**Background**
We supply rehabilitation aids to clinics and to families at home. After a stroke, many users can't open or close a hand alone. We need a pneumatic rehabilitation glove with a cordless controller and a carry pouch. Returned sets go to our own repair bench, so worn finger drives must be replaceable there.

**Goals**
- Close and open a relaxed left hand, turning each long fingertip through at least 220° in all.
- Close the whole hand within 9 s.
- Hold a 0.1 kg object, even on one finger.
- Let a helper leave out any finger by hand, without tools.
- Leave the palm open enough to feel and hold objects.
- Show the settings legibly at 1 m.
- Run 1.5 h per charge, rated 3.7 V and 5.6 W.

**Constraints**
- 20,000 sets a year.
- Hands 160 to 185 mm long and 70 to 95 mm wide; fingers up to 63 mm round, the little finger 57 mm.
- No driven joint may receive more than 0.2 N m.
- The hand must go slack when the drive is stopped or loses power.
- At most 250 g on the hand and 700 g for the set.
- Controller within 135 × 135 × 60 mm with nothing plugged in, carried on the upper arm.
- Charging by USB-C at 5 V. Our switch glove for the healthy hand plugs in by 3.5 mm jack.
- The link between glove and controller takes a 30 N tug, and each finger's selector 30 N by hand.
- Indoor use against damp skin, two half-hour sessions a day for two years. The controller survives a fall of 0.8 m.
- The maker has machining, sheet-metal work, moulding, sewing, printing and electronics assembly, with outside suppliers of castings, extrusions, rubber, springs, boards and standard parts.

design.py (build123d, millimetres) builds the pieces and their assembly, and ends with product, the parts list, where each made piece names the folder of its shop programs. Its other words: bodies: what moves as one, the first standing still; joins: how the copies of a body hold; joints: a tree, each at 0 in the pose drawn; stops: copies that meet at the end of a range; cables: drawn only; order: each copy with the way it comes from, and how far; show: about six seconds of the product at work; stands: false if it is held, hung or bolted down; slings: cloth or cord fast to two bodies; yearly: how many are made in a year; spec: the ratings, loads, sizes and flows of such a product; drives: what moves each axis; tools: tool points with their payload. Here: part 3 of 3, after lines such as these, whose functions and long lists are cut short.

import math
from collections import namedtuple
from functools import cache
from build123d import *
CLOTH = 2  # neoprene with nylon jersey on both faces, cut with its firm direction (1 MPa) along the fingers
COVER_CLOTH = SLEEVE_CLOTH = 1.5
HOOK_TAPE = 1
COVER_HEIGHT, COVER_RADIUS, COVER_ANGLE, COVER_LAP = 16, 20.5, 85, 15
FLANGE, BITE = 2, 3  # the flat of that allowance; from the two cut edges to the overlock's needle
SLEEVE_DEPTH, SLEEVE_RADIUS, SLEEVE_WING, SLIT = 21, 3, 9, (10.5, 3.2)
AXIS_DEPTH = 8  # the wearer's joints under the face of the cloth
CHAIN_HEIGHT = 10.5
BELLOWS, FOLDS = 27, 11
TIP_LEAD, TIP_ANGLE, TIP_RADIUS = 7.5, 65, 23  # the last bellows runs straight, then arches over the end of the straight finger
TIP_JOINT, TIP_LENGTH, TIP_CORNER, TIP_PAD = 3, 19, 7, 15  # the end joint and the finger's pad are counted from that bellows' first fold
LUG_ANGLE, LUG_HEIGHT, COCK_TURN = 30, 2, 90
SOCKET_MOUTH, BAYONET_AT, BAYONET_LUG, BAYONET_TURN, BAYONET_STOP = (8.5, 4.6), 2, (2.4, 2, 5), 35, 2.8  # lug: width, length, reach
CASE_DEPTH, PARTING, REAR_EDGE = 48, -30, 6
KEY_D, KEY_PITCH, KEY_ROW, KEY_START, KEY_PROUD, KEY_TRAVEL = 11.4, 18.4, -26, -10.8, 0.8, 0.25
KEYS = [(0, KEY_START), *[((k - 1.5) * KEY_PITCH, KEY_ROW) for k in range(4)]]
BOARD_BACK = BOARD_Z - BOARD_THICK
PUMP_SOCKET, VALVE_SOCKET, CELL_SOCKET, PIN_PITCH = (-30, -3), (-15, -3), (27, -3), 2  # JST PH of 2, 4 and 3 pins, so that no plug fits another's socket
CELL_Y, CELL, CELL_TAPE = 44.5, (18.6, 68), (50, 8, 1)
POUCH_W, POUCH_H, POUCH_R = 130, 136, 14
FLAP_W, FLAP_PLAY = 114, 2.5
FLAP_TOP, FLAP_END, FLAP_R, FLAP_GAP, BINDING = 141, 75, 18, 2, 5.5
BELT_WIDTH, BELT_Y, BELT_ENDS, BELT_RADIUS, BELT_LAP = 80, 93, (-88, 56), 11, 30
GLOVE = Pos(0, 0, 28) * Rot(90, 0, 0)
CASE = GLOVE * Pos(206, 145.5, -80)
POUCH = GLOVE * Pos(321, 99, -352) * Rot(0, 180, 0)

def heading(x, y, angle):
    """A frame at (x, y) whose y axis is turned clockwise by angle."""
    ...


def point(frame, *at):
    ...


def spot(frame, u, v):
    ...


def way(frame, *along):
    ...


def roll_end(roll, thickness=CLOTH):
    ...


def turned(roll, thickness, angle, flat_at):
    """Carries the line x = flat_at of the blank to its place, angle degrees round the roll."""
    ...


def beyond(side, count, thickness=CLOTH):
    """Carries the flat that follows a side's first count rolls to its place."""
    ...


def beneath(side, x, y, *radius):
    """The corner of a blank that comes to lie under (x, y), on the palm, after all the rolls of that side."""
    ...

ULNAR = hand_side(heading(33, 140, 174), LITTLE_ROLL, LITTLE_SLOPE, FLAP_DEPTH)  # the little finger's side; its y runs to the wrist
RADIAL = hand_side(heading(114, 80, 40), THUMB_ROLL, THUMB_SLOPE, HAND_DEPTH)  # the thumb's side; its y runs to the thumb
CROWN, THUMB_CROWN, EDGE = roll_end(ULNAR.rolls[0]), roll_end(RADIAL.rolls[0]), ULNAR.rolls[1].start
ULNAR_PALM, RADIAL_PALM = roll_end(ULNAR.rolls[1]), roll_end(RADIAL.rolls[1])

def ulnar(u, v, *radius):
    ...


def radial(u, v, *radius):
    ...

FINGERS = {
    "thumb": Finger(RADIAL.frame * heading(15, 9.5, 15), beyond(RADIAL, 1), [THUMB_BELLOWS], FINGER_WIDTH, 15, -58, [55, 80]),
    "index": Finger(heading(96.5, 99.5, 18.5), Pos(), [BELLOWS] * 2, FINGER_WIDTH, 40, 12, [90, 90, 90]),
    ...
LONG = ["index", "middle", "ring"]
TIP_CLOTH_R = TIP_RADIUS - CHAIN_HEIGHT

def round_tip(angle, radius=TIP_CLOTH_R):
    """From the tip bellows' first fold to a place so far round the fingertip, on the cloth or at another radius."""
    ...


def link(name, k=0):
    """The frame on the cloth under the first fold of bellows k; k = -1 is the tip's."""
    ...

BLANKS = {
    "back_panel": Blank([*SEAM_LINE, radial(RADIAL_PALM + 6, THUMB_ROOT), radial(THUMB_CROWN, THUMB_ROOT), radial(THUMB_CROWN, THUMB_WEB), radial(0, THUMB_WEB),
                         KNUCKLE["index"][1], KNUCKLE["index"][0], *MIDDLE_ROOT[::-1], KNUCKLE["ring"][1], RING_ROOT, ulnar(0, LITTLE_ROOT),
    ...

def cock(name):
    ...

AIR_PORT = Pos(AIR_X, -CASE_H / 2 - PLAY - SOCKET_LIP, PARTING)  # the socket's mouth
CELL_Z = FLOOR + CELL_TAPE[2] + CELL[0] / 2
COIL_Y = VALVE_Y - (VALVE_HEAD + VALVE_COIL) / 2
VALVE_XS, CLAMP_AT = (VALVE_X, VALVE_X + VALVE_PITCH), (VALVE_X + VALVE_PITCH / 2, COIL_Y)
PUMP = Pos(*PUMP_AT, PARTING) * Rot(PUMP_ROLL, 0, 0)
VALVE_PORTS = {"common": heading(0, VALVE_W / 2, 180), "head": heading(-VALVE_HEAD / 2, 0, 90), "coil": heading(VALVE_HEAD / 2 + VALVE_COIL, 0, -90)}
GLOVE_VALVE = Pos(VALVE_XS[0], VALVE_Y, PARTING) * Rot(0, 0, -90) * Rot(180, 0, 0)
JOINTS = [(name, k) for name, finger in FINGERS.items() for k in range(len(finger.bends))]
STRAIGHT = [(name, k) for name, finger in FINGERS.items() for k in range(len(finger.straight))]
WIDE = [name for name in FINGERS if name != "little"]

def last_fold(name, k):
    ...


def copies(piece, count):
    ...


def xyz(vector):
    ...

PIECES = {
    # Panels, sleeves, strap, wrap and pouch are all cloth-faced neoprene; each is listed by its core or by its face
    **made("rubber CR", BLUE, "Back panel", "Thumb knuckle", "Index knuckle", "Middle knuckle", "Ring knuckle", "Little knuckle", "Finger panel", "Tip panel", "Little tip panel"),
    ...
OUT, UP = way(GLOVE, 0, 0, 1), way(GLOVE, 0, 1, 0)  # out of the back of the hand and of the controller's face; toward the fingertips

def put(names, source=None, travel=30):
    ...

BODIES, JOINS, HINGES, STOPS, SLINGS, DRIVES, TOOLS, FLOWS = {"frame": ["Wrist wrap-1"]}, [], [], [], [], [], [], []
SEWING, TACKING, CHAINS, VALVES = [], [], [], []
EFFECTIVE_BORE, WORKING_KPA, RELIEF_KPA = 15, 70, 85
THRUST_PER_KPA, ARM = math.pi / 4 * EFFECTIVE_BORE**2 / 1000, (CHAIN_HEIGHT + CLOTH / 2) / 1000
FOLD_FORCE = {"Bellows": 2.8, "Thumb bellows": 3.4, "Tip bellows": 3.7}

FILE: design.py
# Degrees a second at the rated torque with all five stopcocks open. They take 15 mL of free air a second, which the pump gives at 70 kPa: 0.8 W, 18 % of what it draws.
SPEED = 12
MIDDLE_AXIS, LITTLE_AXIS = heading(0, 0, 10), heading(0, 0, 10) * Rot(0, 6, 0)  # these fingers bend in line with their neighbours
OWN_AXES = {"middle knuckle": MIDDLE_AXIS, "little knuckle": LITTLE_AXIS, "little end joint": LITTLE_AXIS}

for n, (name, finger) in enumerate(FINGERS.items(), 1):
    title, count = name.title(), len(finger.bends)
    joints = [f"{name} {word}" for word in (["knuckle", "middle joint", "end joint"] if name in LONG else ["knuckle", "end joint"])]
    links = ["frame", *joints]
    panels = [f"{title} knuckle-1", *[f"Finger panel-{n - 1}"] * (name in LONG), f"Tip panel-{n}" if name in WIDE else "Little tip panel-1"]
    sleeves = [f"Finger sleeve-{n - 1}", f"Tip pocket-{n - 1}"] if name in LONG else [f"{title} sleeve-1"]
    actuators = [f"Bellows-{STRAIGHT.index((name, k))}" if name != "thumb" else "Thumb bellows-1" for k in range(count - 1)] + [f"Tip bellows-{n}"]
    seats = [f"Inlet seat-{n}", *[f"Collar-{n - 1}"] * (name in LONG), f"End collar-{n - 1}" if name != "thumb" else "Thumb collar-1", f"Tip seat-{n}"]
    saddles = [f"Inlet saddle-{n}", *[f"Saddle-{JOINTS.index((name, k)) + 1}" for k in range(count)]]
    chain = [put(seats[0])]
    JOINS += [[saddles[0], "Back panel-1", "sew"], *[[seat, saddle, "snap"] for seat, saddle in zip(seats, saddles)]]
    for k, joint in enumerate(joints):
        rings = [f"Neck ring-{2 * JOINTS.index((name, k)) + side}" for side in (1, 2)]
        last = k == count - 1
        start, end = GLOVE * link(name, k), GLOVE * last_fold(name, k)
        axis = GLOVE * OWN_AXES[joint] if joint in OWN_AXES else start
        share = way(axis, 1, 0, 0).dot(way(start, 1, 0, 0))  # of the bellows' torque, where it lies askew on its joint
        lost = FOLD_FORCE[actuators[k].split("-")[0]]
        BODIES[joint] = [panels[k], seats[k + 1], saddles[k + 1], rings[1]]
        BODIES[links[k]] += [actuators[k], rings[0]]
        # The true pivot is the wearer's joint, over which the cloth bends and stretches; it is listed as a hinge of that panel
        HINGES.append({"name": joint, "type": "hinge", "on": links[k], "moves": joint, "at": xyz(point(start, 0, TIP_JOINT if last else BELLOWS / 2, -AXIS_DEPTH)),
                       "axis": xyz(way(axis, -1, 0, 0)), "range": [0, finger.bends[k]], "flexes": panels[k]})
        STOPS.append({"joint": joint, "at": 0, "between": [seats[k + 1], seats[k]]})
        # One pump fills all thirteen bellows together, and the stopcocks choose the fingers; each is listed as a drive of its own
        DRIVES.append({"joint": joint, "by": [actuators[k], panels[k]], "speed": SPEED,
                       **{word: round(share * (kpa * THRUST_PER_KPA - lost) * ARM, 2) for word, kpa in (("rated", WORKING_KPA), ("peak", RELIEF_KPA))}})
        SLINGS.append([actuators[k], links[k], joint])
        JOINS += [[panels[k], panels[k - 1] if k else "Back panel-1", "sew"], *[[saddle, panels[k], "sew"] for saddle in saddles[k:k + 2]],
                  *[[actuators[k], other, "press"] for other in (*seats[k:k + 2], *rings)]]
        SEWING.append(put(panels[k], way(start, 0, 1, 1)))
        CHAINS.append({"group": f"{joint} bellows", "steps": [put(actuators[k]), put(rings[0], way(start, 0, -1, 0), 8), put(rings[1], way(end, 0, 1, 0), 8)]})
        round_arch = {"turn": {"at": xyz(point(start, 0, TIP_LEAD, -TIP_CLOTH_R)), "axis": xyz(way(start, -1, 0, 0)), "angle": TIP_ANGLE + 10}} if last else {}
        chain += [put(f"@{joint} bellows", way(start, 0, 1, 0), 10 if last else 20), {**put(seats[k + 1], way(end, 0, 1, 0), 20), **round_arch}]
    # The sleeves are overlocked to the back while it is all soft. The saddles follow, inside the seams, on a glover's machine whose thin post reaches into the finger; the chain snaps in last.
    SEWING += [put(sleeve, way(start, 0, 0, -1)) for sleeve in sleeves]
    TACKING += [put(saddles[:-1], way(start, 0, 0, 1), 15), put(saddles[-1], way(end, 0, 0, 1), 15)]
    for k, sleeve in enumerate(sleeves):
        BODIES[joints[k + 1]].append(sleeve)
        SLINGS.append([sleeve, *joints[k:k + 2]])
        JOINS += [[sleeve, other, "sew"] for other in (*panels[k:k + 2], *sleeves[:k])]
    TOOLS.append({"on": sleeves[-1], "at": xyz(point(start, 0, TIP_PAD, -CLOTH - SLEEVE_DEPTH)), "payload_kg": 0.1})

    # its stopcock: a plug in a soft seat, kept in by a clip, that turns a quarter between the ends of two notches
    place, tap = GLOVE * cock(name), f"{name} stopcock"
    housing, plug, liner, clip = (f"Stopcock {part}-{n}" for part in ("body", "plug", "seat", "clip"))
    short, feed = f"Short tube-{n}", f"{title} tube-1"
    BODIES[tap] = [plug, clip]
    HINGES.append({"name": tap, "type": "hinge", "on": "frame", "moves": tap, "at": xyz(place.position), "axis": xyz(way(place, 0, 0, 1)), "range": [0, COCK_TURN], "holds_by": [liner, plug]})
    STOPS += [{"joint": tap, "at": at, "between": [plug, housing]} for at in (0, COCK_TURN)]
    JOINS += [[liner, housing, "press"], [plug, clip, "snap"], [short, seats[0], "press"], [short, housing, "press"], [feed, housing, "press"], [feed, "Distributor-1", "press"]]
    CHAINS += [{"group": tap, "steps": [put(housing), put(liner, way(place, 0, 0, 1), 12), put(plug, way(place, 0, 0, 1), 20), put(clip, way(place, 0, 1, 0), 12)]},
               {"group": f"{name} chain", "steps": [*chain, put(short, way(place, 0, -1, 0), 10), put(f"@{tap}", way(place, 0, -1, 0), 10)]}]
    VALVES.append(put(f"@{name} chain", way(start, 0, 0, 1), 40))
    FLOWS.append({"of": "air", "bar": WORKING_KPA / 100, "in": xyz(point(CASE * GLOVE_VALVE * VALVE_PORTS["common"], 0, -1, 0)), "out": xyz(point(end, 3, -3, CHAIN_HEIGHT)),
                  "open": {tap: 0}, "shut": {tap: COCK_TURN}, "bore": 1.5})

# Each key lies on its switch, whose dome returns it; it has a little play under the shell, and is listed as one with the plunger
for n, at in enumerate(KEYS, 1):
    name = ["start key", "H key", "M key", "plus key", "minus key"][n - 1]
    BODIES[name] = [f"Key-{n}", f"Switch plunger-{n}"]
    HINGES.append({"name": name, "type": "slide", "on": "frame", "moves": name, "at": xyz(point(CASE, *at, 0)), "axis": xyz(-OUT), "range": [0, KEY_TRAVEL]})
    STOPS.append({"joint": name, "at": KEY_TRAVEL, "between": [f"Switch plunger-{n}", f"Switch-{n}"]})

SOCKETS, PLUGS = ([f"{word} {part}-1" for word in ("Lead", "Valve", "Cell")] for part in ("socket", "plug"))
JOINS += [
    *[[f"{name.title()} knuckle-1", f"{other.title()} knuckle-1", "sew"] for name, other in zip(LONG, [*LONG[1:], "little"])],
    ["Back panel-1", "Wrist wrap-1", "sew"], ["Palm strap-1", "Back panel-1", "sew"], ["Strap hook tape-1", "Palm strap-1", "sew"], ["Flap hook tape-1", "Wrist wrap-1", "sew"],
    ["Cuff cover-1", "Wrist wrap-1", "sew"], ["Distributor base-1", "Wrist wrap-1", "sew"], ["Distributor-1", "Distributor base-1", "weld"],
    ["Hose-1", "Distributor-1", "press"], ["Hose-1", "Air plug-1", "press"], *[[ferrule, "Hose-1", "crimp"] for ferrule in copies("Ferrule", 2)], ["O-ring-1", "Air socket-1", "press"],
    ["Window tape-1", "Front shell-1", "glue"], ["Window-1", "Window tape-1", "glue"],
    *[[part, "Board-1", "solder"] for part in ("Display-1", *copies("Switch", 5), *SOCKETS, "USB socket-1", "Jack socket-1")], *[[plug, socket, "press"] for plug, socket in zip(PLUGS, SOCKETS)],
    ["Pump sleeve-1", "Pump motor-1", "glue"], ["Cell tape-1", "Rear shell-1", "glue"], ["Cell-1", "Cell tape-1", "glue"],
    *[[f"Valve pad-{n}", "Valve clamp-1", "glue"] for n in (1, 2)],
    *[[hose, end, "press"] for hose, *ends in [("Outlet tube-1", "Pump head-1", "Tee-1"), ("Inlet tube-1", "Pump head-1", "Tee-2"),
                                               *[(f"Valve tube-{n}", f"Tee-{n}", "Valve-1") for n in (1, 2)], *[(f"Bridge tube-{n}", f"Tee-{n}", "Valve-2") for n in (1, 2)],
                                               ("Glove tube-1", "Valve-1", "Relief valve-1"), ("Socket tube-1", "Relief valve-1", "Air socket-1")] for end in ends],
    *[[foot, "Rear shell-1", "glue"] for foot in copies("Foot", 4)],
    *[[part, "Pouch body-1", "sew"] for part in (*copies("Pouch gusset", 2), "Flap binding-1", "Pouch hook tape-1", "Pouch belt-1")], ["Pouch hook tape-2", "Pouch belt-1", "sew"],
    *[[f"Gusset binding-{n}", f"Pouch gusset-{n}", "sew"] for n in (1, 2)],
]

RIGHT = way(GLOVE, 1, 0, 0)
ORDER = [
    put("Wrist wrap-1"), put("Flap hook tape-1", -UP, 50), put("Back panel-1", UP, 60), put("Strap hook tape-1", OUT), put("Palm strap-1", way(GLOVE, 0.5, 1, 0), 90), *SEWING,
    *TACKING, *CHAINS, *VALVES,
    {"group": "distributor", "steps": [put("Distributor base-1"), put("Distributor-1", OUT, 10)]}, put("@distributor", OUT),
    *[put(f"{name.title()} tube-1", OUT) for name in FINGERS],
    {"group": "hose", "steps": [put("Hose-1"), put(copies("Ferrule", 2), UP, 8)]}, put("@hose", -UP, 10), put("Cuff cover-1", OUT, 50),
    {"group": "board", "steps": [put("Board-1"), put([*SOCKETS, "USB socket-1", "Jack socket-1"], -OUT, 10), *[put([f"Switch-{n}", f"Switch plunger-{n}"], OUT, 10) for n in range(1, 6)],
                                 put(["Display-1", "Display segments-1"], OUT, 10)]},
    # The plugs hang on the leads of pump, valves and cell. They go in while the front lies face down beside the rear shell's upper edge,
    # with its sockets in plain view; it is then turned over onto the rear shell, and the slack is coiled in. They are listed with the front
    {"group": "front", "steps": [put("Front shell-1"), put("Window tape-1", OUT, 10), put("Window-1", OUT, 10), put(copies("Key", 5), -OUT), put("@board", -OUT, 40),
                                 put(copies("Small screw", 4), -OUT), put(PLUGS, -OUT, 20)]},
    {"group": "pump set", "steps": [put(["Pump motor-1", "Pump head-1"]), put("Pump sleeve-1", -RIGHT, 35), put("Outlet tube-1", RIGHT, 10), put("Tee-1", RIGHT, 10),
                                    put("Valve tube-1", -UP, 10), put("Valve-1", -UP, 10), put("Valve tube-2", -UP, 10), put("Tee-2", -UP, 10), put("Bridge tube-1", RIGHT, 10),
                                    put("Valve-2", -UP, 10), put("Bridge tube-2", OUT, 10), put("Inlet tube-1", -OUT, 10), put("Glove tube-1", -RIGHT, 10),
                                    put("Relief valve-1", -UP, 10), put("Socket tube-1", -UP, 10), put("Air socket-1", -UP, 10)]},
    {"group": "clamp", "steps": [put("Valve clamp-1"), put(copies("Valve pad", 2), -OUT, 15)]},
    {"group": "plug", "steps": [put("Air plug-1"), put("O-ring-1", UP, 8)]},
    {"group": "controller", "steps": [put("Rear shell-1"), put("Cell tape-1", OUT), put("Cell-1", OUT, 40), put("@pump set", OUT, 45), put("@clamp", OUT),
                                      put("Small screw-5", OUT), put("@front", OUT, 50), put(copies("Case screw", 4), -OUT, 50), put(copies("Foot", 4), -OUT, 10),
                                      {**put("@plug", -UP, 14), "turn": {"at": xyz((CASE * AIR_PORT).position), "axis": xyz(UP), "angle": -BAYONET_TURN}}]},
    put("@controller", UP),
    {"group": "pouch", "steps": [put("Pouch body-1"), put("Pouch hook tape-1", RIGHT, 100), put("Pouch gusset-1", RIGHT), put("Pouch gusset-2", -RIGHT), put(copies("Gusset binding", 2), UP, 10),
                                 {"put": ["Flap binding-1"], "in_place": "wound"}, put("Pouch belt-1", -OUT), put("Pouch hook tape-2", UP, 90)]},
    put("@pouch", -OUT),
]


WIRE_D, WIRE_PITCH, PLUG_BACK = 1.2, 1.3, BOARD_BACK - 7.8  # 24 AWG


def slack(centre, radius, heights, start, turns):
    """The coil in which a lead lies when the case is shut, by quarter turns; positive turns run anticlockwise."""
    (low, high), steps = heights, round(4 * abs(turns))
    return [point(Pos(*centre) * Rot(0, 0, start + 360 * turns * k / steps), radius, 0, low + (high - low) * k / steps) for k in range(steps + 1)]


def lead(tags, out, route, socket, pins):
    """The wires of one lead: each leaves its tag along out, follows the route one above the other, and fans out at its end to its pin of the plug."""
    wires = []
    for k, (colour, tag, pin) in enumerate(zip(("red", "black", "white"), tags, pins)):
        lift, fan = Vector(0, 0, (k - (len(pins) - 1) / 2) * WIRE_PITCH), Vector(pin * PIN_PITCH, 0, 0)
        points = [Vector(tag), *[Vector(at) + lift for at in route[:-1]], Vector(route[-1]) + fan, Vector(*socket, PLUG_BACK) + fan]
        ways = [Vector(out), *[(q - p).normalized() + (r - q).normalized() for p, q, r in zip(points, points[1:], points[2:])], Vector(0, 0, 1)]
        wires.append({"d": WIRE_D, "finish": f"{colour} plastic", "through": [["frame", xyz(point(CASE, *at)), xyz(way(CASE, *along).normalized())] for at, along in zip(points, ways)]})
    return wires


def valve_tags(x):
    return [(x, COIL_Y - 5.5, PARTING + side * WIRE_PITCH / 2) for side in (-1, 1)]


# Supply: USB-C, 5 V 1 A, charges the protected 18650 cell through the TP4056, which reads its thermistor.
# The cell's rail, 3.7 V and 1.5 A, runs through a 2 A resettable fuse to the microcontroller, the display driver and the loads.
# Pump motor, held to the 1.2 A that it takes at 70 kPa, started on a ramp: transistor Q1, lead socket. Glove valve, 0.2 A: Q2, and room valve, 0.2 A: Q3, both on the valve socket.
# Glove valve on: the pump draws from the room and fills the glove. Room valve on: it empties the glove into the room.
# Both off, as in a pause or with a flat cell: the glove is open to the room through the suction tee, and holds neither pressure nor vacuum.
# A shunt under Q1 tells the microcontroller the pump's load, by which it holds that limit and ends a stroke, however many fingers are shut off; the relief valve limits it in any case.
# The start key lies on the microcontroller's reset pin, so it cuts all three even if the program hangs; so does the watchdog.
# The mirror glove's palm switch comes in on the 3.5 mm jack.
# The leads are 155 mm (pump), 185 and 205 (valves) and 125 (cell) long, so that the front shell lies face down beside the rear one while they are plugged in.
WIRES = [
    *lead([point(PUMP, -1.5, y, 7.5) for y in (-5, 5)], (-0.3, -1, 0), [(-54.5, 2, -25), *slack((-42, -18), 11, (-33, -25), 180, 1.5), (-30, -9, -24)], PUMP_SOCKET, (0.5, -0.5)),
    *lead(valve_tags(VALVE_XS[0] - 5.5), (-1, 0, 0), [(5, -23, -28), *slack((-2, -34), 11, (-25.5, -19.5), 90, 2), (-13, -18, -21.5), (-15, -9, -24)], VALVE_SOCKET, (-0.5, -1.5)),
    *lead(valve_tags(VALVE_XS[1] + 5.5), (1, 0, 0), [(53, -28, -27.5), (45, -35, -25), *slack((28, -36), 8, (-25.5, -18.5), -45, -2.25), (8, -25, -16), (-7, -16, -19), (-14, -9, -24)],
          VALVE_SOCKET, (1.5, 0.5)),
    *lead([point(Pos(20, CELL_Y, CELL_Z) * Rot(angle, 0, 0), 0, 0, CELL[0] / 2) for angle in (70, 60, 50)], (0, -1, 0.5),
          [(23, 27, -25.5), *slack((40, 16), 13, (-24.5, -19.5), 180, 1), (27, 3, -23)], CELL_SOCKET, (1, 0, -1)),
]


def seam(d, colour, stations):
    """A row of stitches through (body, frame) pairs; it runs along each frame's y."""
    return {"d": d, "finish": f"{colour} fabric", "through": [[body, xyz(frame.position), xyz(way(frame, 0, 1, 0))] for body, frame in stations]}


def overlock(name, d, inset, lift):
    """A thread of a finger's pale overlock seam, so far inside the edge and above the back: from its sleeve's mouth up one edge, round the tip, and down the other."""
    finger, (*near, tip) = FINGERS[name], [hinge["name"] for hinge in HINGES if hinge["name"].startswith(name) and "flexes" in hinge]
    arch, half = lambda angle: link(name, -1) * round_tip(angle), finger.width / 2
    frames = [(near[0], link(name) * Pos(0, finger.sleeve, 0)), *[(body, link(name, 1) * Pos(0, BELLOWS, 0)) for body in near[1:]],
              (near[-1], link(name, -1)), (tip, arch(TIP_ANGLE / 2)), (tip, arch(TIP_ANGLE))]

    def edge(sign):
        corner = arch(TIP_ANGLE) * Pos(sign * (half - TIP_CORNER), TIP_LENGTH - TIP_CORNER, lift)
        return [*[(body, frame * Pos(sign * (half - inset), 0, lift)) for body, frame in frames],
                *[(tip, corner * Rot(0, 0, sign * angle) * Pos(sign * (TIP_CORNER - inset), 0)) for angle in (0, 45, 90)]]

    return seam(d, "#4f84cf", [(body, GLOVE * frame) for body, frame in edge(-1) + [(body, frame * Rot(0, 0, 180)) for body, frame in edge(1)[::-1]]])


def on_blank(blank, x, y, lift):
    """Where a point of a flat blank comes to lie, so far above its face."""
    for side in blank.sides:
        u, v = spot(side.frame.inverse(), x, y)
        count = sum(u > roll.start for roll in side.rolls)
        if count:
            roll = side.rolls[count - 1]
            reached = min(u, roll_end(roll, blank.thickness))
            angle = math.degrees((reached - roll.start) / (roll.radius + blank.thickness / 2))
            return point(beyond(side, count - 1, blank.thickness) * side.frame * turned(roll, blank.thickness, angle, reached), u, v, lift)
    return Vector(x, y, lift)


def row(d, colour, place, piece, *corners):
    """A row of stitches or a bound edge on a piece of cloth that doesn't move, through corners of its blank."""
    radii = [corner[2] for corner in corners[1:-1]]
    path = FilletPolyline(*[corner[:2] for corner in corners], radius=radii) if radii else Line(*corners)
    steps, line = math.ceil(path.length / ROW_STEP), Wire(path.edges())
    lying_at = lambda share: point(place, *on_blank(BLANKS[piece], *tuple(line @ min(max(share, 0), 1))[:2], d / 2))
    through = [["frame", xyz(lying_at(k / steps)), xyz((lying_at((k + 0.05) / steps) - lying_at((k - 0.05) / steps)).normalized())] for k in range(steps + 1)]
    return {"d": d, "finish": f"{colour} fabric", "through": through}


OVERLOCK, STITCH, BOUND, HEM, ROW_STEP = 1.2, 0.7, 2.4, 3, 8
COVER_ENDS = [roll_end(side.rolls[1], COVER_CLOTH) for side in BLANKS["cuff_cover"].sides]
COVER_TOP = BLANKS["cuff_cover"].sides[0].rolls[0].start
STRAP_SIDE, POUCH_DOWN, POUCH_OVER = BLANKS["palm_strap"].sides[0], *BLANKS["pouch_body"].sides


def on_flap(y):
    """How far along the pouch's blank its flap is at this height."""
    return 2 * (FLAP_TOP - POUCH_R) + roll_end(POUCH_OVER.rolls[1]) - y


def on_front(y):
    return 2 * POUCH_R - roll_end(POUCH_DOWN.rolls[1]) - y


SEAMS = [
    *[overlock(name, *thread) for name in FINGERS for thread in ((OVERLOCK, OVERLOCK / 2, OVERLOCK / 2), (STITCH, BITE, STITCH / 2),
                                                                 (STITCH, STITCH, -CLOTH - SLEEVE_CLOTH - STITCH))],
    *[row(OVERLOCK, "#1a2346", GLOVE, "wrist_wrap", *ends) for ends in ([(48, 95.5), (52, 95.7)], [(69, 96.2), (81, 96.4)], [radial(20, -3), radial(RADIAL_PALM + 5, -3)],
                                                                        [ulnar(EDGE + 1, 48.5), ulnar(ULNAR_PALM - 1, 67.5)])],
    row(BOUND, "#2e2d35", GLOVE, "wrist_wrap", ulnar(ULNAR_PALM, 69.5), beneath(ULNAR, 90.6, 39.2, 17), beneath(ULNAR, 83, 4.2, 17), ulnar(ULNAR_PALM, 136.8)),
    row(STITCH, "#45444e", GLOVE, "wrist_wrap", ulnar(ULNAR_PALM, 73), beneath(ULNAR, 87, 37.3, 14), beneath(ULNAR, 80.2, 7.5, 14), ulnar(ULNAR_PALM, 133.5)),
    *[row(d, colour, GLOVE, "wrist_wrap", beneath(RADIAL, 103, 69 - inset), beneath(RADIAL, 50, 70.5 - inset))
      for d, colour, inset in ((BOUND, "#2e2d35", BOUND / 2), (STITCH, "#45444e", BOUND + 2))],
    *[row(BOUND, "#2e2d35", GLOVE, "wrist_wrap", *ends) for ends in ([radial(RADIAL.rolls[1].start + 8, -85.2), radial(RADIAL_PALM - 5, -84.2)], [ulnar(EDGE + 9, 135.2), ulnar(ULNAR_PALM, 136.8)])],
    *[row(STITCH, "#0b2c73", GLOVE * Pos(0, 0, HOOK_TAPE + CLOTH), "palm_strap", *ends)
      for ends in ([(103, 81), (113, 74)], [(96, 64), (103.5, 58)], [beneath(STRAP_SIDE, 82, 88), beneath(STRAP_SIDE, 30, 92.5)], [beneath(STRAP_SIDE, 31, 90), beneath(STRAP_SIDE, 32, 76)])],
    *[row(STITCH, "#3b3a43", GLOVE * Pos(0, 0, COVER_HEIGHT), "cuff_cover", *corners)
      for corners in ([ulnar(COVER_ENDS[0] - 1, 73 + HEM), ulnar(COVER_TOP, 73 + HEM, 10), (87, 57 - HEM, 25), radial(COVER_ENDS[1] - 1, -41 - HEM)],
                      [ulnar(COVER_ENDS[0], 74), ulnar(COVER_ENDS[0], 135)], [radial(COVER_ENDS[1], -42), radial(COVER_ENDS[1], -83)])],
    *[row(STITCH, "#06308f", POUCH, "pouch_body", *ends)
      for ends in ([(side * (FLAP_W / 2 - BINDING), on_flap(FLAP_END + 32)) for side in (-1, 1)], [(x, on_flap(FLAP_END + 11)) for x in (2, 14)],
                   *[[(side * (POUCH_W / 2 - HEM), y) for y in (on_front(POUCH_H - BINDING), BELT_Y - BELT_WIDTH / 2 - HEM)] for side in (-1, 1)])],
]


def grip(knuckle, middle, end, fingers=FINGERS):
    return {joint: value for name in fingers for joint, value in ((f"{name} knuckle", knuckle * (0.6 if name == "thumb" else 1)), (f"{name} middle joint", middle), (f"{name} end joint", end))
            if joint in BODIES}


product = {
    "name": "Pneumatic rehabilitation glove",
    "yearly": 20000,
    "pieces": PIECES,
    "bodies": BODIES,
    "joins": JOINS,
    "joints": HINGES,
    "stops": STOPS,
    "slings": SLINGS,
    "drives": DRIVES,
    "tools": TOOLS,
    "cables": WIRES + SEAMS,
    "order": ORDER,
    "show": [{"move": {"start key": KEY_TRAVEL}, "seconds": 0.2}, {"move": {"start key": 0, **grip(50, 50, 45)}, "light": True, "seconds": 2},
             {"move": grip(0, 0, 0), "seconds": 2},
             {"move": {f"{name} stopcock": COCK_TURN for name in ("thumb", "middle", "little")}, "seconds": 0.3}, {"move": {"ring stopcock": COCK_TURN}, "seconds": 0.3},
             {"move": grip(35, 35, 30, ["index"]), "seconds": 1.4}, {"move": grip(0, 0, 0, ["index"]), "seconds": 1.4}],
    "stands": False,
    "spec": {"grams": 555, "volts": 3.7, "watts": 5.6, "run_hours": 1.5, "flows": FLOWS,
             "loads": [*[{"in": copy, "bar": RELIEF_KPA / 100} for copy in ("Bellows-1", "Collar-1", "Stopcock body-1", "Distributor-1")], {"joint": "index stopcock", "newtons": 30},
                       {"on": "Air plug-1", "newtons": 30, "way": xyz(-UP)}]},
}
